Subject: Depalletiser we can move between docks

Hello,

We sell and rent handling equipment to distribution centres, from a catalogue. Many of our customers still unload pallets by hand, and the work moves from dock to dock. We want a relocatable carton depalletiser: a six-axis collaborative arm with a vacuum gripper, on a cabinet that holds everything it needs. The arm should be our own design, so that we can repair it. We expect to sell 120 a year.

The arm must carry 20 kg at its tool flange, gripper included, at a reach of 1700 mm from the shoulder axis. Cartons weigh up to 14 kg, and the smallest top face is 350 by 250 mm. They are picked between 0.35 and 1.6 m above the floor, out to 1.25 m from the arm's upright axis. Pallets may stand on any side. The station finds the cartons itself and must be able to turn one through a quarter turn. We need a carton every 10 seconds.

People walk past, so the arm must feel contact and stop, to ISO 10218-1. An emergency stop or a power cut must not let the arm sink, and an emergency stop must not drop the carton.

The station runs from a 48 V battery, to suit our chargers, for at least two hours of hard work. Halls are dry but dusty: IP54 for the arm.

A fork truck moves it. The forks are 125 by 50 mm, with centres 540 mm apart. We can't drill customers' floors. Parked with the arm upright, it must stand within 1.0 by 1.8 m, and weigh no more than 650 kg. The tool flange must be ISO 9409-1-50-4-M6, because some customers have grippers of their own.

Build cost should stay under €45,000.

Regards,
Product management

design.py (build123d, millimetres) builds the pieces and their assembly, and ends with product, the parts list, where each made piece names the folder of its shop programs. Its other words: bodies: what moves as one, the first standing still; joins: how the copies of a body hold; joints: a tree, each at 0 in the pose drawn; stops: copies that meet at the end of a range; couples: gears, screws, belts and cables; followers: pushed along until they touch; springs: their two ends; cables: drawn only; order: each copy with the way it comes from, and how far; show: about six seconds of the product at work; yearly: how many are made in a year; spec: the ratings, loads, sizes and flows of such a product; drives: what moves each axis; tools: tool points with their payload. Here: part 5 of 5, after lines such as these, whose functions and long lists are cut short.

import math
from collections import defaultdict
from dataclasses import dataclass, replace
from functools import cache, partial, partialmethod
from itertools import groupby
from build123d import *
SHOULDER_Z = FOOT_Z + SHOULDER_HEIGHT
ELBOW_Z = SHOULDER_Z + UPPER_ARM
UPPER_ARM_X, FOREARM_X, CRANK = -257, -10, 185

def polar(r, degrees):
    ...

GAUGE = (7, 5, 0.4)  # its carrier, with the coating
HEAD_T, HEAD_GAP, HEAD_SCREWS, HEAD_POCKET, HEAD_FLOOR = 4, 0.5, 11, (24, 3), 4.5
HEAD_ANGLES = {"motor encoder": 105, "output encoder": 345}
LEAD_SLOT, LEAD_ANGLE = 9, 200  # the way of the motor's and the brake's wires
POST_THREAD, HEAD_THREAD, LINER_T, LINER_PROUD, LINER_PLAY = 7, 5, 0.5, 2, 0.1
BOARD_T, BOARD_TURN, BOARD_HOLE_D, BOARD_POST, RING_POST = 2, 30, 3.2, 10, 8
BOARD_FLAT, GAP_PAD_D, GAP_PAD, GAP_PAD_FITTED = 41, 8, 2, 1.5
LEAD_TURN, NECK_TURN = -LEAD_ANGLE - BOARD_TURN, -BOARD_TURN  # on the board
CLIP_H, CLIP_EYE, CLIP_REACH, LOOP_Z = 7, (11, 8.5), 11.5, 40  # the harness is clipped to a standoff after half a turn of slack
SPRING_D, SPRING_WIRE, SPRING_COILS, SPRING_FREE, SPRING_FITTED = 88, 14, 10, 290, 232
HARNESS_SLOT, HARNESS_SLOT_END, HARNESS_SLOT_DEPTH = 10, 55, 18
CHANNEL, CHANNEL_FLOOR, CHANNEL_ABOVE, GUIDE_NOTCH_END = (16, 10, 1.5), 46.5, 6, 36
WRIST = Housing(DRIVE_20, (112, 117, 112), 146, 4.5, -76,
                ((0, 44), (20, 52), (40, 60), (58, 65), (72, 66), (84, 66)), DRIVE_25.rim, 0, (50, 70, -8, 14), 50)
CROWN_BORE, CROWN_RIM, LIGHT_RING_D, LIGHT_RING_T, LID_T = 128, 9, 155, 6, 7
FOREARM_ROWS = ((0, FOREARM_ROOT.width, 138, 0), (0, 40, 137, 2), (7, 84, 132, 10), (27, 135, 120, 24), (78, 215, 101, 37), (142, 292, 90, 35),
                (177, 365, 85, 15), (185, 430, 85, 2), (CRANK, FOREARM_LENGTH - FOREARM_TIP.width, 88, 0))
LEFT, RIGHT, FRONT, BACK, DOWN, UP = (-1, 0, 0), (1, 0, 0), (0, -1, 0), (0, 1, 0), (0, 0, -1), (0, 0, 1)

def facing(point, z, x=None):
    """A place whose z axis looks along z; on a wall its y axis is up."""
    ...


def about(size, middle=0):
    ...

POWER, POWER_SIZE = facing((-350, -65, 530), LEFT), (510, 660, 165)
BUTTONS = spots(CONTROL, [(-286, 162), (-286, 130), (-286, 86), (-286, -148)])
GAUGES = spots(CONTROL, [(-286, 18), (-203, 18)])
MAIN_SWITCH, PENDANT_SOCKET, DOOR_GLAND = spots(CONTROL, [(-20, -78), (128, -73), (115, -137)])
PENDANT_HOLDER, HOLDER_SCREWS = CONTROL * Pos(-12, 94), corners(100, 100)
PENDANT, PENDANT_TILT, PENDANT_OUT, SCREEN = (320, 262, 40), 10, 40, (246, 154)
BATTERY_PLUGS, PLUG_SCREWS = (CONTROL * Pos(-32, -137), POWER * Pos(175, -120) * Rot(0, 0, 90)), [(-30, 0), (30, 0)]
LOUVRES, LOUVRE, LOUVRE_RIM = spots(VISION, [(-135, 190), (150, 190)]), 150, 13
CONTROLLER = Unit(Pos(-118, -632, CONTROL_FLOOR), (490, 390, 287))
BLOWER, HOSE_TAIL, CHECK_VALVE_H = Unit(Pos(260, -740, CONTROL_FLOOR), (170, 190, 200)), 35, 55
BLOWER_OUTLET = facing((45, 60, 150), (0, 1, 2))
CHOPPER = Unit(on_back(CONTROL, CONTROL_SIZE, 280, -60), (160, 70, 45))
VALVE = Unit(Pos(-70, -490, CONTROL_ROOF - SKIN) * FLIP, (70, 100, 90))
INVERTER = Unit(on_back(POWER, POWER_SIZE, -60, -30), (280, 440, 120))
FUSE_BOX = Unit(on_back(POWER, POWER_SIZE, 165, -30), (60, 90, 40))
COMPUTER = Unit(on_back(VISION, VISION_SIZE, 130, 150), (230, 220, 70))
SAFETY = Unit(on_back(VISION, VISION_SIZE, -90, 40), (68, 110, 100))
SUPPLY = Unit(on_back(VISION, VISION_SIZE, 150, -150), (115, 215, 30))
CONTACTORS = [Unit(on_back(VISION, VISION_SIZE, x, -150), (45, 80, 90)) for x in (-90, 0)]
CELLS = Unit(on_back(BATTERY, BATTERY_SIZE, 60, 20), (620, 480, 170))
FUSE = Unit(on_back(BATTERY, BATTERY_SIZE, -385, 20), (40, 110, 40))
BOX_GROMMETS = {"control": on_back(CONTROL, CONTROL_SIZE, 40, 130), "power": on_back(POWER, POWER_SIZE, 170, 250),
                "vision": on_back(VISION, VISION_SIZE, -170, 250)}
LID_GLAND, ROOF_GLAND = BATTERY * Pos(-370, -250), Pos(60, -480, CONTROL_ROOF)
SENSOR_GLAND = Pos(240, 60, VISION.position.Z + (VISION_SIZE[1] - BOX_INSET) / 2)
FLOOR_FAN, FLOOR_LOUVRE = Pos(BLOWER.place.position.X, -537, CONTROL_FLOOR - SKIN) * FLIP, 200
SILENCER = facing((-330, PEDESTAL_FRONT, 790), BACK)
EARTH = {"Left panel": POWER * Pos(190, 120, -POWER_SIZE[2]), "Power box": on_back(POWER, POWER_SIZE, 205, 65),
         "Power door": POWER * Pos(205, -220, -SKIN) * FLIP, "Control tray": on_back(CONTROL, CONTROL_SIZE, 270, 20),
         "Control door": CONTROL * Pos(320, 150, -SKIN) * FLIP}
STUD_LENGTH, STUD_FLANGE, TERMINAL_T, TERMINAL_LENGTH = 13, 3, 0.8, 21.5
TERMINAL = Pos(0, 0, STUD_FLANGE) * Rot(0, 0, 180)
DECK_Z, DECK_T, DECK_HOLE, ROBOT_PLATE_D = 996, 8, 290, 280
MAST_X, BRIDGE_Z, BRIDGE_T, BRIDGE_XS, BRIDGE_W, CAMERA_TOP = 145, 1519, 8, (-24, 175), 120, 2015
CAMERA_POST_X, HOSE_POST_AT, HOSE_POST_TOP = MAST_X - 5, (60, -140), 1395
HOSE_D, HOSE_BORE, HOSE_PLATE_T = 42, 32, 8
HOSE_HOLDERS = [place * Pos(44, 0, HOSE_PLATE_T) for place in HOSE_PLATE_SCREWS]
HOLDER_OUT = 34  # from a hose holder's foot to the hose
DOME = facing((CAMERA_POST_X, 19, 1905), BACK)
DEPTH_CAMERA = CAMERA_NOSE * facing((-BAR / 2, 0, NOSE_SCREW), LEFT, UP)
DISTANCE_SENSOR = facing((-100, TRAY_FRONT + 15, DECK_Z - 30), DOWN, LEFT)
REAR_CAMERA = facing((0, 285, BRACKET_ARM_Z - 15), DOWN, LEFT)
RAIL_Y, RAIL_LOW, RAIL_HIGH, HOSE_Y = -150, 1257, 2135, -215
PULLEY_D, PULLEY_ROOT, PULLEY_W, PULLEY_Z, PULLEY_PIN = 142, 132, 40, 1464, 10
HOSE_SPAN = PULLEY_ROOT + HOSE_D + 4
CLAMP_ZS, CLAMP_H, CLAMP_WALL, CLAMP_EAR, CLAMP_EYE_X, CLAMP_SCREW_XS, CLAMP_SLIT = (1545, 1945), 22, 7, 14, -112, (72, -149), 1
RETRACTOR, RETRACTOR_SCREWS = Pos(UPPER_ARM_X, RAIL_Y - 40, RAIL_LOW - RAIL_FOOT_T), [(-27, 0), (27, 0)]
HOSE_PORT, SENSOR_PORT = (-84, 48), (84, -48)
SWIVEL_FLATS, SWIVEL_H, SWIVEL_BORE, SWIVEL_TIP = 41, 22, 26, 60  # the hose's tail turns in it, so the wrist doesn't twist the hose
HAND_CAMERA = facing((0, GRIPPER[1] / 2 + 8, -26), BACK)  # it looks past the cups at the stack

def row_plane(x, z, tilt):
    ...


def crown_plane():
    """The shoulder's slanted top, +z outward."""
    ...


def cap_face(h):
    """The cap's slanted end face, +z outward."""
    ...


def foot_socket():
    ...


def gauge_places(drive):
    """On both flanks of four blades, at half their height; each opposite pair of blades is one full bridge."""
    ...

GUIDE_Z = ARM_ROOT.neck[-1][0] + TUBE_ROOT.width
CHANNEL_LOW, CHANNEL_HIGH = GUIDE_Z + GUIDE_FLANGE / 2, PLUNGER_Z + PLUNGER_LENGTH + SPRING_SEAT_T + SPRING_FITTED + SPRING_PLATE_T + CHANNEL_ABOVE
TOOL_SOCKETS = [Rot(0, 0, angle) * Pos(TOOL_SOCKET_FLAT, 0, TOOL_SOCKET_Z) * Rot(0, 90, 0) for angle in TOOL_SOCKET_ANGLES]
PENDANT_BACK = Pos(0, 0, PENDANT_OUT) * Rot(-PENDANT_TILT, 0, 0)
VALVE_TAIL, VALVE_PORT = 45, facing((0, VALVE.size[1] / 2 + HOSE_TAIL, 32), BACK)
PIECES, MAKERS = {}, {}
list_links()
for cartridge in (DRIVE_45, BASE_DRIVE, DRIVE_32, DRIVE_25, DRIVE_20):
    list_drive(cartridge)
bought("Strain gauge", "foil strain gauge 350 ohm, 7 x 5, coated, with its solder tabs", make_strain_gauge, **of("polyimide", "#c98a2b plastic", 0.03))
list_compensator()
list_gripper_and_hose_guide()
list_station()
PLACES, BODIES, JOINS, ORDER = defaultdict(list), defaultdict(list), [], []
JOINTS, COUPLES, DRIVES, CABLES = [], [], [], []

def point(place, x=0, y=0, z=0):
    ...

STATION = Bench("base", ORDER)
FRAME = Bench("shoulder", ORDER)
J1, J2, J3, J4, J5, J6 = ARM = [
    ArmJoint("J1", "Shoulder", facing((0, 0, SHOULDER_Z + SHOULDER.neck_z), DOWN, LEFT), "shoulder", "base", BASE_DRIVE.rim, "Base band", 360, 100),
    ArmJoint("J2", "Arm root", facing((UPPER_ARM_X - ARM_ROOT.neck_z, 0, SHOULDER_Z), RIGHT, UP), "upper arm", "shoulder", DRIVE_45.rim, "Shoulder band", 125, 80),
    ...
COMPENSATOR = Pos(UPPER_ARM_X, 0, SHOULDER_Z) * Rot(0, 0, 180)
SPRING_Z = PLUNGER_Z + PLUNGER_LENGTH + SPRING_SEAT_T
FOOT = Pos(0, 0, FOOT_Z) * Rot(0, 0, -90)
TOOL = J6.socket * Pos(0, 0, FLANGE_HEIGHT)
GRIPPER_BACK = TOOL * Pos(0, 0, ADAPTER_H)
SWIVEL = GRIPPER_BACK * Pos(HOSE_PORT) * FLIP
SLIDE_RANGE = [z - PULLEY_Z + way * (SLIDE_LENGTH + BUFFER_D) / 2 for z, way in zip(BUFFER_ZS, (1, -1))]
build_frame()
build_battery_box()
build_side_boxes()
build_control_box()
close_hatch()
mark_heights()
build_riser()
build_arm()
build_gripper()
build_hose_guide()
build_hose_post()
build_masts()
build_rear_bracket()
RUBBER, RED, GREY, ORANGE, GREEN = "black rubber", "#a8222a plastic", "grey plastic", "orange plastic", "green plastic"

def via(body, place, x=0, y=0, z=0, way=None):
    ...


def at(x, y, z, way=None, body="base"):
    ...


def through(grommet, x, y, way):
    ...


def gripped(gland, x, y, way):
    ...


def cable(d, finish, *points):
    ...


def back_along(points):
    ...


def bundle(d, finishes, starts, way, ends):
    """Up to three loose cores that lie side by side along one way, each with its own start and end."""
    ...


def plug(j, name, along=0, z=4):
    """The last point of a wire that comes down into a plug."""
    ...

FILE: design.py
def feed(j, power, bus):
    """Where a harness's plus, minus and bus cable end."""
    return [[plug(j, power, 3, 10)], [plug(j, power, -3, 10)], [plug(j, bus)]]


def on_board(j, r, angle, z, way):
    """way counts outward, anticlockwise and up from the board."""
    return via(j.inner, j.board * Rot(0, 0, angle), r, 0, z, way)


def out_of_neck(j):
    """From above a joint's board, over its edge, to the end of its housing's neck."""
    h, kind = j.h, j.h.drive.board
    if j is J2:  # round the cartridge, and up the channel beside the balance spring
        z = h.neck_z - CHANNEL_FLOOR - CHANNEL[1] / 2 - 0.5
        rows = ((80, -271, (1, 0, 1)), (90, -259, (4, 0, 7)), (96, -238, (1, 0, 9)), (97, -215, (0, 0, 1)), (101, -190, (1, 0, 2)), (122, -172, (3, 0, 1)), (160, -155, (2, 0, 1)), (200, z + 16, RIGHT),
                (GUIDE_Z - HARNESS_SLOT_DEPTH, z + 14, (3, 0, -1)), *[(CHANNEL_LOW + x, z, RIGHT) for x in (0, 25, 75, 170)], (CHANNEL_HIGH, z, RIGHT))
    else:
        edge, top = (BOARD_FLAT if kind.flats else kind.d / 2) + 5.5, h.drive_z + h.drive.board_z
        rows = ((edge - 4, top - 22, (1, 0, 1)), (edge, top, (1, 0, 8)), (h.neck[-1][0] - 4, h.neck_z, RIGHT))
    return [via(j.inner, j.mouth, x, 0, z, way) for x, z, way in rows]


def down_tube(j):
    """From a joint's torque sensor through its liner to the clip.  The loose cores take the joint's twist over all this length."""
    d = j.h.drive
    low, high = d.liner_ends
    through = [via(j.outer, j.face, z=high, way=DOWN), via(j.inner, j.face, z=low + 8, way=DOWN)]
    if j is J2:
        return [*through, via(j.inner, j.face * Rot(0, 0, -45), 14, 0, low - 7, RIGHT), via(j.inner, j.clip, CLIP_REACH, 0, CLIP_EYE[0] / 2, BACK)]
    r = d.plate_posts.pcd / 2 - CLIP_REACH
    return [*through, on_board(j, r / 2, 250, LOOP_Z - 12, (3, -1, 3)), *[on_board(j, r, angle, LOOP_Z, FRONT) for angle in (190, 110, 30)]]

def wire_joint(j):
    d, m, kind = j.h.drive, j.h.drive.motor, j.h.drive.board
    lead, edge = j.face * Rot(0, 0, LEAD_ANGLE), kind.d / 2 + 1.5
    rise = [on_board(j, kind.lead_r, LEAD_TURN, 1, UP), on_board(j, kind.lead_r - 8, LEAD_TURN - 12, 20, (-2, -3, 1))]
    through = [via(j.inner, lead, m.lead_r, 0, z, DOWN) for z in (d.wall_z + 2, d.back_z - 3 if kind.on_carrier else d.plate_z)]
    bundle(m.core, [ORANGE] * 3, [[]] * 3, through + rise, [[plug(j, phase, z=9)] for phase in "UVW"])
    beside = [] if kind.on_carrier else [on_board(j, kind.lead_r - 2, LEAD_TURN + 7, 1, UP)]
    cable(1.6, RED, via(j.inner, lead * Rot(0, 0, -8), m.brake_d / 2, 0, d.plate_z + 5, RIGHT), *beside, plug(j, "brake"))
    for (name, angle), z in zip(HEAD_ANGLES.items(), (d.plate_z - HEAD_FLOOR, d.ring_z)):
        r = BOARD_FLAT + 1.5 if kind.flats and name == "output encoder" else edge
        over = [] if kind.on_carrier else [on_board(j, r, -angle - BOARD_TURN, 1, UP)]
        cable(1.6, GREY, via(j.inner, j.face * Rot(0, 0, angle), m.ring / 2 + 10, 0, z - HEAD_T / 2, RIGHT), *over, plug(j, name))
    (low, high), gauge, aside = d.liner_ends, gauge_places(d)[0], m.tube.bore / 2 - LINER_T - 1.2
    cable(2, GREY, via(j.outer, j.face * Pos(0, 0, d.reach) * gauge, 0, GAUGE[1] / 2, 1, BACK),
          via(j.outer, j.face, d.sensor_screws.pcd / 2, 0, d.reach + d.web + 12, LEFT), via(j.outer, j.face, aside, 0, high, DOWN),
          via(j.inner, j.face, aside, 0, low, DOWN), *([] if kind.on_carrier else [on_board(j, 13, 300, 22, (1, -1, 0))]), plug(j, "sensor"))


def wire_arm():
    def link(d, starts, way, ends):
        bundle(d, (RED, RUBBER, GREY), starts, way, ends)

    def neck(j):
        return [back_along(end) for end in feed(j, "neck", "neck bus")]

    def tube(j, power="tube"):
        return feed(j, power, "tube bus")

    for j in ARM:
        wire_joint(j)
    forearm = [via("forearm", J4.socket * row_plane(x, z, tilt).location, way=DOWN) for x, z, _, tilt in FOREARM_ROWS[-2:1:-1]]
    link(3.4, [[]] * 3, [via("base", FOOT * foot_socket().location, z=-12, way=DOWN), *down_tube(J1)], tube(J1))  # 4 mm2
    link(3.4, neck(J1), out_of_neck(J1) + down_tube(J2), tube(J2))
    link(3.4, neck(J2), out_of_neck(J2) + back_along(out_of_neck(J3)), feed(J3, "neck", "neck bus"))
    link(2.4, neck(J4), out_of_neck(J4) + down_tube(J3), tube(J3, "wrist"))  # 1.5 mm2, behind the wrist's fuse
    link(2.4, neck(J5), out_of_neck(J5) + forearm + down_tube(J4), tube(J4))
    link(2.4, neck(J6), out_of_neck(J6) + down_tube(J5), tube(J5))
    bundle(2.5, [RUBBER] * 2, [[via("flange", J6.socket * socket, z=-7, way=DOWN)] for socket in TOOL_SOCKETS], down_tube(J6),
           [[plug(J6, "tool", along)] for along in (-1.3, 1.3)])
    for finish, k in ((RED, -1), (GREY, 0), (RUBBER, 1)):
        lamp = J1.mouth * crown_plane().location * Rot(0, 0, 4 * k)
        cable(1.2, finish, *back_along([plug(J1, "panel", 1.25 * k)]), via("shoulder", lamp, 3.5 - CROWN_BORE / 2, 0, 3, LEFT))
    cable(1.6, GREY, *back_along([plug(J6, "panel")]), via("wrist", J6.mouth * cap_face(WRIST), way=UP))
    cable(4, RUBBER, via("flange", J6.socket * TOOL_SOCKETS[1], z=9, way=UP), via("flange", J6.socket, 50, -88, 12, RIGHT),
          via("flange", GRIPPER_BACK, *SENSOR_PORT, -36, UP))
    cable(4, RUBBER, via("flange", J6.socket * TOOL_SOCKETS[0], z=9, way=UP), via("flange", GRIPPER_BACK * HAND_CAMERA, 35, -12.5, 22, BACK))


# The slack for J1: up through the tray, round a loop on it, and up to the hose post
J1_LOOP = [at(-55, -505, 1000, (3, -3, 8)), at(15, -575, 1085, (6, -5, 4)), at(150, -640, 1110, (9, 0, -1)), at(240, -560, 1055, (0, 8, -4)),
           at(170, -445, 1028, (-7, 6, 0)), at(55, -345, 1065, (-4, 7, 4)), at(55, -245, 1160, (4, 5, 7), "shoulder")]


def lay_hoses():
    """Each hose ends at the tip of its tail; its cuff and clip are left off"""
    eye, (left, right), arm = UPPER_ARM_X + CLAMP_EYE_X, about(HOSE_SPAN, UPPER_ARM_X), "upper arm"
    low, high = (via("shoulder", holder, z=HOLDER_OUT, way=BACK) for holder in HOSE_HOLDERS)
    under = at(-388, 0, 1151, BACK, arm)
    cable(HOSE_D, "#3d2a2e plastic", via("base", VALVE.place, z=-VALVE_TAIL, way=DOWN),
          *J1_LOOP, low, high, at(15, -235, 1450, (-8, -3, 0), "shoulder"), at(-165, -275, 1358, (-8, 0, -5), arm),
          at(-338, -228, 1240, (-4, 7, -4), arm), under)
    cable(HOSE_D, "#2c2e31 plastic", under, at(-380, 142, SHOULDER_Z, UP, arm), at(eye, 0, CLAMP_ZS[0] - 15, UP, arm), at(eye, 0, CLAMP_ZS[1] + 12, UP, arm),
          at(-390, 98, ELBOW_Z + 20, UP, arm), at(-375, -55, 2290, FRONT, arm), at(left, HOSE_Y, RAIL_HIGH, DOWN, arm),
          at(left, HOSE_Y, PULLEY_Z, DOWN, "hose slide"), at(UPPER_ARM_X, HOSE_Y, PULLEY_Z - HOSE_SPAN / 2, RIGHT, "hose slide"),
          at(right, HOSE_Y, PULLEY_Z, UP, "hose slide"), at(right, HOSE_Y, RAIL_HIGH + 20, UP, arm),
          at(0, HOSE_Y + 40, 2530, (3, 2, 8), "elbow"),  # nothing holds it here: it spans freely to the gripper
          via("hose tail", SWIVEL, z=SWIVEL_TIP, way=DOWN))
    cable(1.5, "steel", via(arm, RETRACTOR, way=UP), via("hose slide", RETRACTOR, z=PULLEY_Z - 16 - RETRACTOR.position.Z, way=UP))
    cable(HOSE_D, "#2c2e31 plastic", via("base", BLOWER.place, z=BLOWER.size[2] + CHECK_VALVE_H, way=UP), at(95, -740, 836, LEFT),
          via("base", VALVE.place * VALVE_PORT, way=DOWN))
    cable(HOSE_D, "#2c2e31 plastic", via("base", BLOWER.place * BLOWER_OUTLET, z=HOSE_TAIL, way=UP), at(170, -632, 762, LEFT), at(-170, -632, 762, LEFT),
          via("base", SILENCER, z=-12 - HOSE_TAIL, way=UP))
    for gauge, y in zip(GAUGES, (-10, 10)):
        cable(4, "blue plastic", via("base", gauge, z=-30, way=DOWN), via("base", gauge, 0, 50, -48, BACK), via("base", gauge, 0, 130, -150, DOWN),
              via("base", VALVE.place, -VALVE.size[0] / 2, y, 30, RIGHT))


def side(unit, way, along=0, z=20, into=False):
    """A terminal on the side of a unit that looks along way."""
    x, y = (way[0] * unit.size[0] / 2, along) if way[0] else (along, way[1] * unit.size[1] / 2)
    return via("base", unit.place, x, y, z, [-v for v in way] if into else way)


def wire_cabinet():
    control, power, vision = BOX_GROMMETS.values()
    coupler, first, second = BATTERY_PLUGS[0], *CONTACTORS

    def controller(x, y, way=UP):
        return via("base", CONTROLLER.place, x, y, CONTROLLER.size[2], way)

    def control_wall(angle, way):
        return through(control, *polar(10.5, angle), way)

    def stud_lead(sheet):
        return via("base", EARTH[sheet] * TERMINAL, TERMINAL_LENGTH, 0, 2, RIGHT)

    cable(8, RED, side(CELLS, LEFT, 130), side(FUSE, BACK, into=True))
    for finish, start, k in ((RED, side(FUSE, FRONT), 1), (RUBBER, side(CELLS, LEFT, -200, 90), -1)):
        cable(8, finish, start, *gripped(LID_GLAND, -6 * k, 0, UP), at(-220, -985, 410 + 16 * k), via("base", coupler, -60, 11 * k, 12, RIGHT))
        inward = [via("base", coupler, 60, 11 * k, 12, (2, 0, 1)), via("base", coupler, 115, 8 * k, 44, RIGHT), *gripped(DOOR_GLAND, 0, 6 * k, DOWN)]
        onward = [control_wall(120 + 30 * k, DOWN), through(power, 6 * k, 7, UP), side(INVERTER, BACK, 110, 70 - 20 * k, True)]
        if finish == RED:
            cable(8, RED, *inward, via("base", MAIN_SWITCH, 80, -25, -40), via("base", MAIN_SWITCH, 11, 0, -38, LEFT))
            cable(8, RED, via("base", MAIN_SWITCH, 0, 11, -38, BACK), at(-20, -850, 715, UP), at(0, -740, 790, BACK), *onward)
        else:
            cable(8, RUBBER, *inward, at(152, -810, 520, (0, 3, 1)), at(152, -680, 720), *onward)
    cable(10, RUBBER, side(INVERTER, RIGHT), side(FUSE_BOX, LEFT, into=True))
    cable(10, RUBBER, via("base", BATTERY_PLUGS[1], way=DOWN), via("base", POWER, 160, -200, -70, FRONT), via("base", POWER, 120, -200, -130, BACK),
          side(FUSE_BOX, FRONT, -18, 25, True))
    cable(6, RED, side(FUSE_BOX, BACK, 18, 25), via("base", POWER, 185, 190, -95, BACK), through(power, 0, 0, DOWN), through(control, -3, 0, UP),
          at(20, -740, 800, FRONT), at(35, -848, 700, DOWN), via("base", MAIN_SWITCH, 11, 0, -30, LEFT))
    cable(7, GREY, side(FUSE_BOX, BACK, -18, 25), via("base", POWER, 160, 205, -110, BACK), through(power, -6, -6, DOWN), through(vision, 6, -7, UP),
          at(225, -215, 725, (0, 1, -1)), at(225, -125, 600, DOWN), side(SUPPLY, LEFT, 60, into=True))
    cable(8, RUBBER, side(INVERTER, RIGHT, 130, 80), through(power, 6, -6, DOWN), control_wall(210, UP), controller(95, 100, DOWN))
    for sheet, along in (("Left panel", 150), ("Power box", 95)):
        cable(3.6, GREEN, stud_lead(sheet), side(INVERTER, RIGHT, along, 15, True))
    cable(3.6, GREEN, stud_lead("Power door"), via("base", POWER, 170, -300, -60, RIGHT), side(INVERTER, RIGHT, -205, 15, True))
    cable(3.6, GREEN, stud_lead("Control tray"), side(CONTROLLER, RIGHT, 160, 235, True))
    cable(3.6, GREEN, stud_lead("Control door"), at(235, -862, 620, LEFT), side(CONTROLLER, RIGHT, -175, 265, True))
    cable(8, RUBBER, controller(160, 70), control_wall(30, DOWN), through(vision, -6, -7, UP), at(250, -290, 700, DOWN),
          at(240, -285, 470, DOWN), side(first, LEFT, 20, 50, True))
    cable(8, RUBBER, side(first, RIGHT, 0, 50), side(second, LEFT, 0, 50, True))
    cable(8, RUBBER, side(second, FRONT, 0, 50), at(237, -220, 260, FRONT), at(240, -330, 400, UP), at(240, -325, 720, UP), through(vision, -6, 6, DOWN),
          control_wall(330, UP), controller(148, 100, DOWN))
    cable(6, GREY, controller(125, 115), control_wall(270, DOWN), through(vision, 6, 6, UP), side(SAFETY, BACK, -15, 50, True))
    cable(4, GREY, controller(100, 130), through(control, 3.5, 0, DOWN), through(vision, 0, 0, UP), side(SAFETY, BACK, 15, 50, True))
    cable(4, GREY, side(SAFETY, FRONT, -10, 60), side(first, BACK, -10, 60, True))
    cable(4, GREY, side(SAFETY, FRONT, 15, 60), side(second, BACK, 0, 60, True))
    cable(4, GREY, side(SUPPLY, LEFT, 95, 12), side(SAFETY, RIGHT, -30, 12, True))
    cable(5, GREY, side(SUPPLY, BACK, -20), side(COMPUTER, FRONT, into=True))
    for louvre, k in zip(LOUVRES, (1, -1)):
        cable(3, GREY, via("base", SUPPLY.place, -35 - 10 * k, 95, SUPPLY.size[2], UP), via("base", louvre, 125 * k, -140, -22, BACK),
              via("base", louvre, 61 * k, -30, -22, (-k, 0, 0)))
    cable(7, RUBBER, side(CONTROLLER, RIGHT, 60, 110), via("base", BLOWER.place, 0, 73, 110, FRONT))
    cable(3, GREY, side(CONTROLLER, RIGHT, 130), via("base", FLOOR_FAN, LOUVRE_RIM + 1 - FLOOR_LOUVRE / 2, -30, -22, RIGHT))
    for finish, k in ((RED, 1), (RUBBER, -1)):
        cable(5, finish, side(CONTROLLER, RIGHT, 170, 155 + 12 * k), side(CHOPPER, LEFT, 12 * k, 28, True))
    cable(4, GREY, controller(48, 142), via("base", VALVE.place, z=VALVE.size[2], way=DOWN))
    for k, button in enumerate(BUTTONS[:3]):
        cable(3, GREY, via("base", button, z=-45, way=DOWN), controller(-168, -60 - 50 * k, DOWN))
    cable(3, GREY, via("base", BUTTONS[3], -11, 0, -38, LEFT), at(-340, -850, 570, UP), at(-340, -845, 720, UP), controller(-215, -140, DOWN))
    cable(6, GREY, via("base", PENDANT_SOCKET, z=-20, way=DOWN), at(90, -840, 640, UP), at(75, -840, 725, UP), controller(170, -150, DOWN))
    cable(8, RUBBER, via("base", PENDANT_SOCKET, z=40, way=UP), at(120, -985, 500, DOWN), at(-10, -990, 345, LEFT), at(-125, -960, 480, UP),
          via("base", PENDANT_HOLDER * PENDANT_BACK, -70, -PENDANT[1] / 2, 20, BACK))
    cable(14, RUBBER, controller(178, 152), *gripped(ROOF_GLAND, 0, 0, UP), at(45, -400, DECK_Z - 35, (-1, 9, 2)),
          via("base", FOOT * foot_socket().location, z=58, way=DOWN))


def wire_sensors():
    mast, top, (x, y) = MAST_X + 24, SENSOR_GLAND.position.Z + 6, HOSE_POST_AT

    def to_frame(k):
        """Under the deck, along the hose through J1's loop, and by the hose post to the mast.  The ties round the hose are left off"""
        tied = [via(body, facing(spot, way, (-way[1], way[0], 0)), HOSE_D / 2 + 4, 3 - k, way=UP) for body, spot, way in J1_LOOP]
        return [at(262 + k, -180, top, FRONT), at(205 + k, -300, 945 + k, (-9, -2, 2)), at(-10 + k, -385 - k, 920, (-7, -6, 0)), *tied,
                at(x + 28 + k, y - 32, 1210 - k, (5, 6, 5), "shoulder"), at(x + 40 + k, y - 4, 1270 - k, (1, 3, 9), "shoulder"),
                at(mast - 20 + k, -55, 1325 - k, (4, 9, 0), "shoulder")]

    runs = ([*to_frame(0), at(mast, -8, 1440, UP, "shoulder"), at(BRIDGE_XS[1] + 6, 0, BRIDGE_Z + 4, UP, "shoulder"),
             at(CAMERA_POST_X + 19, 8, 1700, UP, "shoulder"), via("shoulder", DOME, -20, -55, 20, BACK)],
            [at(250, -200, top, FRONT), at(270, -560, top + 12, FRONT), at(262, -660, 1010, UP), via("base", DEPTH_CAMERA, -35, -12.5, 22, BACK)],
            [at(230, -200, top, FRONT), at(170, -570, top + 12, LEFT), at(-40, -590, 900), via("base", DISTANCE_SENSOR, -20, 25, 18, FRONT)],
            [*to_frame(6), at(mast + 2, 30, 1230, (-1, 5, -9), "shoulder"), at(85, 262, 1060, (-9, 4, -3), "shoulder"), via("shoulder", REAR_CAMERA, -20, 15, 45, BACK)])
    for k, run in enumerate(runs):
        dx, dy = polar(9, -90 * k)
        cable(5, RUBBER, side(COMPUTER, BACK, 40 + 2 * dy, 45 + 2 * dx), *gripped(SENSOR_GLAND, dx, dy, UP), *run)


wire_arm()
lay_hoses()
wire_cabinet()
wire_sensors()


def copies(piece):
    shape = MAKERS[piece]()
    return [place * shape for place in PLACES[piece]]


if __name__ == "__main__":
    assembly = Compound(children=[
        *copies("Shoulder housing"),  # Shoulder housing
        *copies("Arm root housing"),  # Arm root housing
        *copies("Arm root cap"),  # Arm root cap
        *copies("Arm root O-ring"),  # Arm root O-ring
        *copies("Arm head housing"),  # Arm head housing
        *copies("Arm head cap"),  # Arm head cap
        *copies("Arm head O-ring"),  # Arm head O-ring
        *copies("Elbow housing"),  # Elbow housing
        *copies("Elbow cap"),  # Elbow cap
        *copies("Elbow O-ring"),  # Elbow O-ring
        *copies("Forearm head housing"),  # Forearm head housing
        *copies("Forearm head cap"),  # Forearm head cap
        *copies("Forearm head O-ring"),  # Forearm head O-ring
        *copies("Wrist housing"),  # Wrist housing
        *copies("Wrist cap"),  # Wrist cap
        *copies("Wrist O-ring"),  # Wrist O-ring
        *copies("Base band"),  # Base band
        *copies("Shoulder band"),  # Shoulder band
        *copies("Elbow band"),  # Elbow band
        *copies("Forearm band"),  # Forearm band
        *copies("Forearm tip band"),  # Forearm tip band
        *copies("Wrist band"),  # Wrist band
        *copies("Flange band"),  # Flange band
        *copies("Tube band"),  # Tube band
        *copies("Foot"),  # Foot
        *copies("Forearm"),  # Forearm
        *copies("Upper-arm tube"),  # Upper-arm tube
        *copies("Shoulder lid"),  # Shoulder lid
        *copies("Back neck cover"),  # Back neck cover
        *copies("Front neck cover"),  # Front neck cover
        *copies("Neck gasket"),  # Neck gasket
        *copies("Light ring"),  # Light ring
        *copies("Crown O-ring"),  # Crown O-ring
        *copies("Sealing washer M3"),  # Sealing washer M3
        *copies("Sealing washer M4"),  # Sealing washer M4
        *copies("Tool flange"),  # Tool flange
        *copies("Wrist drive board"),  # Wrist drive board
        *copies("Heat post 10"),  # Heat post 10
        *copies("Arm drive board"),  # Arm drive board
        *copies("Shoulder drive board"),  # Shoulder drive board
        *copies("Heat post 8"),  # Heat post 8
        *copies("Thermal pad"),  # Thermal pad
        *copies("Harness clip"),  # Harness clip
        *copies("Ring screw, thread lock"),  # Ring screw, thread lock
        *copies("Status lamp strip"),  # Status lamp strip
        *copies("Guiding buttons"),  # Guiding buttons
        *copies("Base socket"),  # Base socket
        *copies("Tool socket"),  # Tool socket
        *copies("Foot dowel"),  # Foot dowel
        *copies("Flange dowel"),  # Flange dowel
        *copies("Motor carrier 45"),  # Motor carrier 45
        *copies("Rotor shaft 45"),  # Rotor shaft 45
        *copies("Torque sensor 45"),  # Torque sensor 45
        *copies("Cable tube 45"),  # Cable tube 45
        *copies("Encoder plate 40"),  # Encoder plate 40
        *copies("Reducer housing 45"),  # Reducer housing 45
        *copies("Reducer output 45"),  # Reducer output 45
        *copies("Wave generator 45"),  # Wave generator 45
        *copies("Motor stator 150"),  # Motor stator 150
        *copies("Motor windings 150"),  # Motor windings 150
        *copies("Motor rotor 150"),  # Motor rotor 150
        *copies("Brake body 40"),  # Brake body 40
        *copies("Brake disc 40"),  # Brake disc 40
        *copies("Bearing outer ring 40"),  # Bearing outer ring 40
        *copies("Bearing inner ring 40"),  # Bearing inner ring 40
        *copies("Tube bearing outer ring 30"),  # Tube bearing outer ring 30
        *copies("Tube bearing inner ring 30"),  # Tube bearing inner ring 30
        *copies("Wave spring 40"),  # Wave spring 40
        *copies("Motor encoder ring 40"),  # Motor encoder ring 40
        *copies("Output encoder ring 40"),  # Output encoder ring 40
        *copies("Encoder head 40"),  # Encoder head 40
        *copies("Tube nut 30, thread lock"),  # Tube nut 30, thread lock
        *copies("Tube liner 45"),  # Tube liner 45
        *copies("Lip seal 45"),  # Lip seal 45
        *copies("Motor carrier 45 base"),  # Motor carrier 45 base
        *copies("Rotor shaft 45 base"),  # Rotor shaft 45 base
        *copies("Torque sensor 45 base"),  # Torque sensor 45 base
        *copies("Cable tube 45 base"),  # Cable tube 45 base
        *copies("Reducer housing 45 base"),  # Reducer housing 45 base
        *copies("Reducer output 45 base"),  # Reducer output 45 base
        *copies("Wave generator 45 base"),  # Wave generator 45 base
        *copies("Motor stator 115"),  # Motor stator 115
        *copies("Motor windings 115"),  # Motor windings 115
        *copies("Motor rotor 115"),  # Motor rotor 115
        *copies("Tube liner 45 base"),  # Tube liner 45 base
        *copies("Lip seal 45 base"),  # Lip seal 45 base
        *copies("Motor carrier 32"),  # Motor carrier 32
        *copies("Rotor shaft 32"),  # Rotor shaft 32
        *copies("Torque sensor 32"),  # Torque sensor 32
        *copies("Cable tube 32"),  # Cable tube 32
        *copies("Encoder plate 30"),  # Encoder plate 30
        *copies("Reducer housing 32"),  # Reducer housing 32
        *copies("Reducer output 32"),  # Reducer output 32
        *copies("Wave generator 32"),  # Wave generator 32
        *copies("Brake body 30"),  # Brake body 30
        *copies("Brake disc 30"),  # Brake disc 30
        *copies("Bearing outer ring 30"),  # Bearing outer ring 30
        *copies("Bearing inner ring 30"),  # Bearing inner ring 30
        *copies("Tube bearing outer ring 20"),  # Tube bearing outer ring 20
        *copies("Tube bearing inner ring 20"),  # Tube bearing inner ring 20
        *copies("Wave spring 30"),  # Wave spring 30
        *copies("Motor encoder ring 30"),  # Motor encoder ring 30
        *copies("Output encoder ring 30"),  # Output encoder ring 30
        *copies("Encoder head 30"),  # Encoder head 30
        *copies("Tube nut 20, thread lock"),  # Tube nut 20, thread lock
        *copies("Tube liner 32"),  # Tube liner 32
        *copies("Lip seal 32"),  # Lip seal 32
        *copies("Motor carrier 25"),  # Motor carrier 25
        *copies("Rotor shaft 25"),  # Rotor shaft 25
        *copies("Torque sensor 25"),  # Torque sensor 25
        *copies("Cable tube 25"),  # Cable tube 25
        *copies("Encoder plate 25"),  # Encoder plate 25
        *copies("Reducer housing 25"),  # Reducer housing 25
        *copies("Reducer output 25"),  # Reducer output 25
        *copies("Wave generator 25"),  # Wave generator 25
        *copies("Motor stator 85"),  # Motor stator 85
        *copies("Motor windings 85"),  # Motor windings 85
        *copies("Motor rotor 85"),  # Motor rotor 85
        *copies("Brake body 25"),  # Brake body 25
        *copies("Brake disc 25"),  # Brake disc 25
        *copies("Bearing outer ring 25"),  # Bearing outer ring 25
        *copies("Bearing inner ring 25"),  # Bearing inner ring 25
        *copies("Tube bearing outer ring 17"),  # Tube bearing outer ring 17
        *copies("Tube bearing inner ring 17"),  # Tube bearing inner ring 17
        *copies("Wave spring 25"),  # Wave spring 25
        *copies("Motor encoder ring 25"),  # Motor encoder ring 25
        *copies("Output encoder ring 25"),  # Output encoder ring 25
        *copies("Encoder head 25"),  # Encoder head 25
        *copies("Tube nut 17, thread lock"),  # Tube nut 17, thread lock
        *copies("Tube liner 25"),  # Tube liner 25
        *copies("Lip seal 25"),  # Lip seal 25
        *copies("Motor carrier 20"),  # Motor carrier 20
        *copies("Rotor shaft 20"),  # Rotor shaft 20
        *copies("Torque sensor 20"),  # Torque sensor 20
        *copies("Cable tube 20"),  # Cable tube 20
        *copies("Encoder plate 20"),  # Encoder plate 20
        *copies("Reducer housing 20"),  # Reducer housing 20
        *copies("Reducer output 20"),  # Reducer output 20
        *copies("Wave generator 20"),  # Wave generator 20
        *copies("Motor stator 70"),  # Motor stator 70
        *copies("Motor windings 70"),  # Motor windings 70
        *copies("Motor rotor 70"),  # Motor rotor 70
        *copies("Brake body 20"),  # Brake body 20
        *copies("Brake disc 20"),  # Brake disc 20
        *copies("Bearing outer ring 20"),  # Bearing outer ring 20
        *copies("Bearing inner ring 20"),  # Bearing inner ring 20
        *copies("Tube bearing outer ring 15"),  # Tube bearing outer ring 15
        *copies("Tube bearing inner ring 15"),  # Tube bearing inner ring 15
        *copies("Wave spring 20"),  # Wave spring 20
        *copies("Motor encoder ring 20"),  # Motor encoder ring 20
        *copies("Output encoder ring 20"),  # Output encoder ring 20
        *copies("Encoder head 20"),  # Encoder head 20
        *copies("Tube nut 15, thread lock"),  # Tube nut 15, thread lock
        *copies("Tube liner 20"),  # Tube liner 20
        *copies("Lip seal 20"),  # Lip seal 20
        *copies("Strain gauge"),  # Strain gauge
        *copies("Cam"),  # Cam
        *copies("Cam drum"),  # Cam drum
        *copies("Roller fork"),  # Roller fork
        *copies("Roller pin"),  # Roller pin
        *copies("Plunger"),  # Plunger
        *copies("Plunger guide"),  # Plunger guide
        *copies("Spring seat"),  # Spring seat
        *copies("Spring plate"),  # Spring plate
        *copies("Harness channel"),  # Harness channel
        *copies("Balance spring"),  # Balance spring
        *copies("Roller outer ring"),  # Roller outer ring
        *copies("Roller inner ring"),  # Roller inner ring
        *copies("Plunger bush"),  # Plunger bush
        *copies("Pin screw, thread lock"),  # Pin screw, thread lock
        *copies("Key screw, thread lock"),  # Key screw, thread lock
        *copies("Tie rod"),  # Tie rod
        *copies("Gripper adapter"),  # Gripper adapter
        *copies("Gripper body"),  # Gripper body
        *copies("Gripper O-ring"),  # Gripper O-ring
        *copies("Cup fitting"),  # Cup fitting
        *copies("Suction cup"),  # Suction cup
        *copies("Flow valve"),  # Flow valve
        *copies("Hand camera"),  # Hand camera
        *copies("Hose swivel"),  # Hose swivel
        *copies("Hose tail"),  # Hose tail
        *copies("Vacuum sensor"),  # Vacuum sensor
        *copies("Bonded seal"),  # Bonded seal
        *copies("Tube clamp front"),  # Tube clamp front
        *copies("Tube clamp back"),  # Tube clamp back
        *copies("Rail clamp"),  # Rail clamp
        *copies("Saddle front"),  # Saddle front
        *copies("Saddle back"),  # Saddle back
        *copies("Elbow strap"),  # Elbow strap
        *copies("Clamp screw"),  # Clamp screw
        *copies("Strap screw"),  # Strap screw
        *copies("Hose guide"),  # Hose guide
        *copies("Pulley slide"),  # Pulley slide
        *copies("Hose pulley"),  # Hose pulley
        *copies("Pulley bearing outer ring"),  # Pulley bearing outer ring
        *copies("Pulley bearing inner ring"),  # Pulley bearing inner ring
        *copies("Pulley shim"),  # Pulley shim
        *copies("Pulley screw, thread lock"),  # Pulley screw, thread lock
        *copies("Slide buffer"),  # Slide buffer
        *copies("Hose retractor"),  # Hose retractor
        *copies("Hose holder"),  # Hose holder
        *copies("Hose coupling"),  # Hose coupling
        *copies("Insert M4"),  # Insert M4
        *copies("Insert M8"),  # Insert M8
        *copies("Floor plate"),  # Floor plate
        *copies("Top plate"),  # Top plate
        *copies("Front panel"),  # Front panel
        *copies("Back panel"),  # Back panel
        *copies("Left panel"),  # Left panel
        *copies("Right panel"),  # Right panel
        *copies("Control hood"),  # Control hood
        *copies("Control tray"),  # Control tray
        *copies("Control door"),  # Control door
        *copies("Cable hook"),  # Cable hook
        *copies("Power box"),  # Power box
        *copies("Power door"),  # Power door
        *copies("Power grille"),  # Power grille
        *copies("Vision box"),  # Vision box
        *copies("Vision door"),  # Vision door
        *copies("Battery box"),  # Battery box
        *copies("Battery lid"),  # Battery lid
        *copies("Hatch cover"),  # Hatch cover
        *copies("Riser plate"),  # Riser plate
        *copies("Deck"),  # Deck
        *copies("Turntable"),  # Turntable
        *copies("Mast bridge"),  # Mast bridge
        *copies("Hose plate"),  # Hose plate
        *copies("Camera plate"),  # Camera plate
        *copies("Strut link"),  # Strut link
        *copies("Rail foot"),  # Rail foot
        *copies("Cup plate"),  # Cup plate
        *copies("Hand bracket"),  # Hand bracket
        *copies("Riser post"),  # Riser post
        *copies("Mast"),  # Mast
        *copies("Camera post"),  # Camera post
        *copies("Tray side"),  # Tray side
        *copies("Tray end"),  # Tray end
        *copies("Bracket post"),  # Bracket post
        *copies("Bracket bar"),  # Bracket bar
        *copies("Bracket arm"),  # Bracket arm
        *copies("Bracket strut"),  # Bracket strut
        *copies("Crown post"),  # Crown post
        *copies("Hose post"),  # Hose post
        *copies("Hose rail"),  # Hose rail
        *copies("Camera beam"),  # Camera beam
        *copies("Camera upright"),  # Camera upright
        *copies("Camera nose"),  # Camera nose
        *copies("Fork tube"),  # Fork tube
        *copies("Frame post"),  # Frame post
        *copies("Robot plate"),  # Robot plate
        *copies("Crown plate"),  # Crown plate
        *copies("Slewing ring fixed"),  # Slewing ring fixed
        *copies("Slewing ring turning"),  # Slewing ring turning
        *copies("Hook spacer"),  # Hook spacer
        *copies("Nut M6"),  # Nut M6
        *copies("Thin nut M16"),  # Thin nut M16
        *copies("Foot sleeve"),  # Foot sleeve
        *copies("Levelling foot"),  # Levelling foot
        *copies("Clinch nut M4"),  # Clinch nut M4
        *copies("Clinch nut M5"),  # Clinch nut M5
        *copies("Panel nut M22"),  # Panel nut M22
        *copies("Panel nut M40"),  # Panel nut M40
        *copies("Washer M6"),  # Washer M6
        *copies("Slot nut"),  # Slot nut
        *copies("Gusset"),  # Gusset
        *copies("Grommet"),  # Grommet
        *copies("Tray grommet"),  # Tray grommet
        *copies("Battery gland"),  # Battery gland
        *copies("Arm gland"),  # Arm gland
        *copies("Sensor gland"),  # Sensor gland
        *copies("Earth stud"),  # Earth stud
        *copies("Earth terminal"),  # Earth terminal
        *copies("Lock nut M6"),  # Lock nut M6
        *copies("Inverter"),  # Inverter
        *copies("Fuse box"),  # Fuse box
        *copies("Vision computer"),  # Vision computer
        *copies("Safety controller"),  # Safety controller
        *copies("Power supply"),  # Power supply
        *copies("Contactor"),  # Contactor
        *copies("Battery"),  # Battery
        *copies("Main fuse"),  # Main fuse
        *copies("Push button"),  # Push button
        *copies("Vacuum gauge"),  # Vacuum gauge
        *copies("Pendant socket"),  # Pendant socket
        *copies("Main switch"),  # Main switch
        *copies("Battery plug"),  # Battery plug
        *copies("Round vent"),  # Round vent
        *copies("Filter fan"),  # Filter fan
        *copies("Floor fan"),  # Floor fan
        *copies("Teach pendant"),  # Teach pendant
        *copies("Pendant screen"),  # Pendant screen
        *copies("Emergency stop button"),  # Emergency stop button
        *copies("Robot controller"),  # Robot controller
        *copies("Vacuum blower"),  # Vacuum blower
        *copies("Non-return valve"),  # Non-return valve
        *copies("Silencer"),  # Silencer
        *copies("Brake chopper"),  # Brake chopper
        *copies("Vacuum valve"),  # Vacuum valve
        *copies("Dome camera"),  # Dome camera
        *copies("Dome camera head"),  # Dome camera head
        *copies("Depth camera"),  # Depth camera
        *copies("Distance sensor"),  # Distance sensor
        *copies("Rear camera"),  # Rear camera
        *copies("Height sign"),  # Height sign
        *copies("Cap screw M6x10, thread lock"),  # Cap screw M6x10, thread lock
        *copies("Button screw M5x8"),  # Button screw M5x8
        *copies("Cap screw M6x8, thread lock"),  # Cap screw M6x8, thread lock
        *copies("Button screw M5x30"),  # Button screw M5x30
        *copies("Button screw M4x10"),  # Button screw M4x10
        *copies("Button screw M6x12, thread lock"),  # Button screw M6x12, thread lock
        *copies("Button screw M5x40"),  # Button screw M5x40
        *copies("Button screw M6x12"),  # Button screw M6x12
        *copies("Button screw M8x25, thread lock"),  # Button screw M8x25, thread lock
        *copies("Cap screw M6x12, thread lock"),  # Cap screw M6x12, thread lock
        *copies("Button screw M6x16, thread lock"),  # Button screw M6x16, thread lock
        *copies("Button screw M6x30, thread lock"),  # Button screw M6x30, thread lock
        *copies("Button screw M5x16, thread lock"),  # Button screw M5x16, thread lock
        *copies("Countersunk screw M8x25, thread lock"),  # Countersunk screw M8x25, thread lock
        *copies("Cap screw M12x70, thread lock"),  # Cap screw M12x70, thread lock
        *copies("Countersunk screw M5x16, thread lock"),  # Countersunk screw M5x16, thread lock
        *copies("Dowel 3x10"),  # Dowel 3x10
        *copies("Cap screw M4x35, thread lock"),  # Cap screw M4x35, thread lock
        *copies("Button screw M3x8, thread lock"),  # Button screw M3x8, thread lock
        *copies("Cap screw M4x40, thread lock"),  # Cap screw M4x40, thread lock
        *copies("Standoff 10"),  # Standoff 10
        *copies("Button screw M3x6, thread lock"),  # Button screw M3x6, thread lock
        *copies("Standoff 50"),  # Standoff 50
        *copies("Cap screw M6x35, thread lock"),  # Cap screw M6x35, thread lock
        *copies("Cap screw M8x35, thread lock"),  # Cap screw M8x35, thread lock
        *copies("Dowel 5x12"),  # Dowel 5x12
        *copies("Countersunk screw M6x16, thread lock"),  # Countersunk screw M6x16, thread lock
        *copies("Dowel 6x16"),  # Dowel 6x16
        *copies("Cap screw M8x40, thread lock"),  # Cap screw M8x40, thread lock
        *copies("Cap screw M6x30, thread lock"),  # Cap screw M6x30, thread lock
        *copies("Standoff 8"),  # Standoff 8
        *copies("Dowel 4x12"),  # Dowel 4x12
        *copies("Cap screw M8x25, thread lock"),  # Cap screw M8x25, thread lock
        *copies("Dowel 5x10"),  # Dowel 5x10
        *copies("Cap screw M5x25, thread lock"),  # Cap screw M5x25, thread lock
        *copies("Standoff 60"),  # Standoff 60
        *copies("Countersunk screw M5x12, thread lock"),  # Countersunk screw M5x12, thread lock
        *copies("Cap screw M3x25, thread lock"),  # Cap screw M3x25, thread lock
        *copies("Cap screw M3x40, thread lock"),  # Cap screw M3x40, thread lock
        *copies("Cap screw M4x20, thread lock"),  # Cap screw M4x20, thread lock
        *copies("Countersunk screw M4x12, thread lock"),  # Countersunk screw M4x12, thread lock
        *copies("Countersunk screw M4x16, thread lock"),  # Countersunk screw M4x16, thread lock
        *copies("Cap screw M3x20, thread lock"),  # Cap screw M3x20, thread lock
        *copies("Countersunk screw M3x10, thread lock"),  # Countersunk screw M3x10, thread lock
        *copies("Button screw M4x16, thread lock"),  # Button screw M4x16, thread lock

        *copies("Button screw M4x12, thread lock"),  # Button screw M4x12, thread lock
        *copies("Cap screw M6x60, thread lock"),  # Cap screw M6x60, thread lock
        *copies("Cap screw M4x16, thread lock"),  # Cap screw M4x16, thread lock
        *copies("Button screw M5x10, thread lock"),  # Button screw M5x10, thread lock
        *copies("Button screw M6x50, thread lock"),  # Button screw M6x50, thread lock
        *copies("Button screw M8x30, thread lock"),  # Button screw M8x30, thread lock
        *copies("Cap screw M6x25"),  # Cap screw M6x25
        *copies("Button screw M8x45, thread lock"),  # Button screw M8x45, thread lock
    ])

product = {
    "name": "Relocatable carton depalletiser: six-axis collaborative robot arm with a vacuum gripper",
    "yearly": 120,
    "pieces": PIECES,
    "bodies": dict(BODIES),
    "joins": JOINS,
    "joints": JOINTS,
    "couples": COUPLES,
    "drives": DRIVES,
    "followers": [{"joint": "plunger", "between": ["Roller outer ring-1", "Cam-1"], "toward": -1}],
    "springs": [{"copy": "Balance spring-1", "from": ["plunger", point(COMPENSATOR, z=SPRING_Z)],
                 "to": ["upper arm", point(COMPENSATOR, z=SPRING_Z + SPRING_FITTED)]}],
    "stops": [{"joint": "hose slide", "at": at, "between": ["Pulley slide-1", f"Slide buffer-{k}"]} for at, k in zip(SLIDE_RANGE, (1, 3))],
    "tools": [{"on": "Tool flange-1", "at": point(TOOL), "payload_kg": 20}],
    # Supply rails
    #   48 V, 80 A: battery > main fuse > door connector > main switch > inverter, and by a 10 A fuse the 24 V converter.
    #     The charger's connector reaches the battery's side of the main switch by a 40 A fuse, so the switch isolates the machine while it charges
    #   230 V, 13 A: inverter with its breaker > robot controller, which switches the vacuum blower (6 A);
    #     frame, power box, control box and their doors each have an earth stud and a green lead
    #   24 V, 14 A: converter > vision computer, safety controller and two fans; the computer feeds the cameras and the distance sensor
    #   48 V, 30 A (60 A for seconds): robot controller > two contactors in series > arm outlet, across which the brake chopper lies > base socket >
    #     the boards of J1, J2 and J3 (4 mm2, XT60) > a 15 A fuse on J3's board > the boards of J4, J5 and J6 (1.5 mm2, XT30).
    #     A grey cable beside these cores carries the field bus and the two stop lines from board to board
    # On each drive board: a three-phase bridge for the motor (orange wires; J2 lifts its rated torque with 41 A), a switch for the brake (red lead),
    #   and two processors that check each other, each with an encoder and a gauge bridge of its own (grey leads).  J1's board lights the status ring;
    #   J6's reads the guiding buttons and feeds the tool sockets, where the vacuum sensor and the hand camera are plugged in.
    # The emergency stop and the door's buttons reach the controller and the safety controller, which drops both contactors and both stop lines.
    #   On every board either line, or the second processor, cuts the supply of the gate drivers and of the brake coil: the torque goes and the
    #   brake closes, whatever the motors feed back.  The chopper burns that, while controller, blower and valve stay on and keep hold of the carton.
    #   The vacuum valve and the control box's fan hang on 24 V outputs of the controller.
    # The controller checks both encoders of an axis against its drive's limits, in hand guiding too, and stops the arm by the same two lines.
    # It caps the arm at 1440 W, so that arm and blower together don't overload the inverter.
    "cables": CABLES,
    "order": ORDER,
    "show": [{"move": {"J1": 15, "J2": -25, "J3": -80, "J5": -75, "J6": -15}, "seconds": 2},  # over the pallet
             {"move": {"J2": -42, "J3": -88, "J5": -50}, "seconds": 0.8},  # down onto a carton
             {"move": {"J2": -25, "J3": -70, "J5": -85}, "seconds": 0.8},  # lift it
             {"move": {"J1": -90, "J4": 15, "J6": 60}, "seconds": 1.4},  # swing to the conveyor, and turn the carton
             {"move": {"J2": -38, "J3": -105, "J4": 0, "J5": -37}, "seconds": 1.4},  # set it down
             {"move": {"J1": 0, "J2": 0, "J3": 0, "J5": 0, "J6": 0}, "seconds": 2.4}],
    "spec": {"grams": 559000,
             "volts": 48,  # the battery; the inverter makes 230 V from it inside the power and control boxes
             "ip": 54,  # the arm only; the vented boxes are IP20
             "mates": [["Tool flange-1", "PCD 50"]],
             # The air is drawn, at 0.35 bar below the room
             "flows": [{"of": "air", "bar": 0.35, "in": point(PLACES["Cup fitting"][0], z=10), "out": point(SWIVEL, z=SWIVEL_TIP - 4), "bore": 5}]},
}
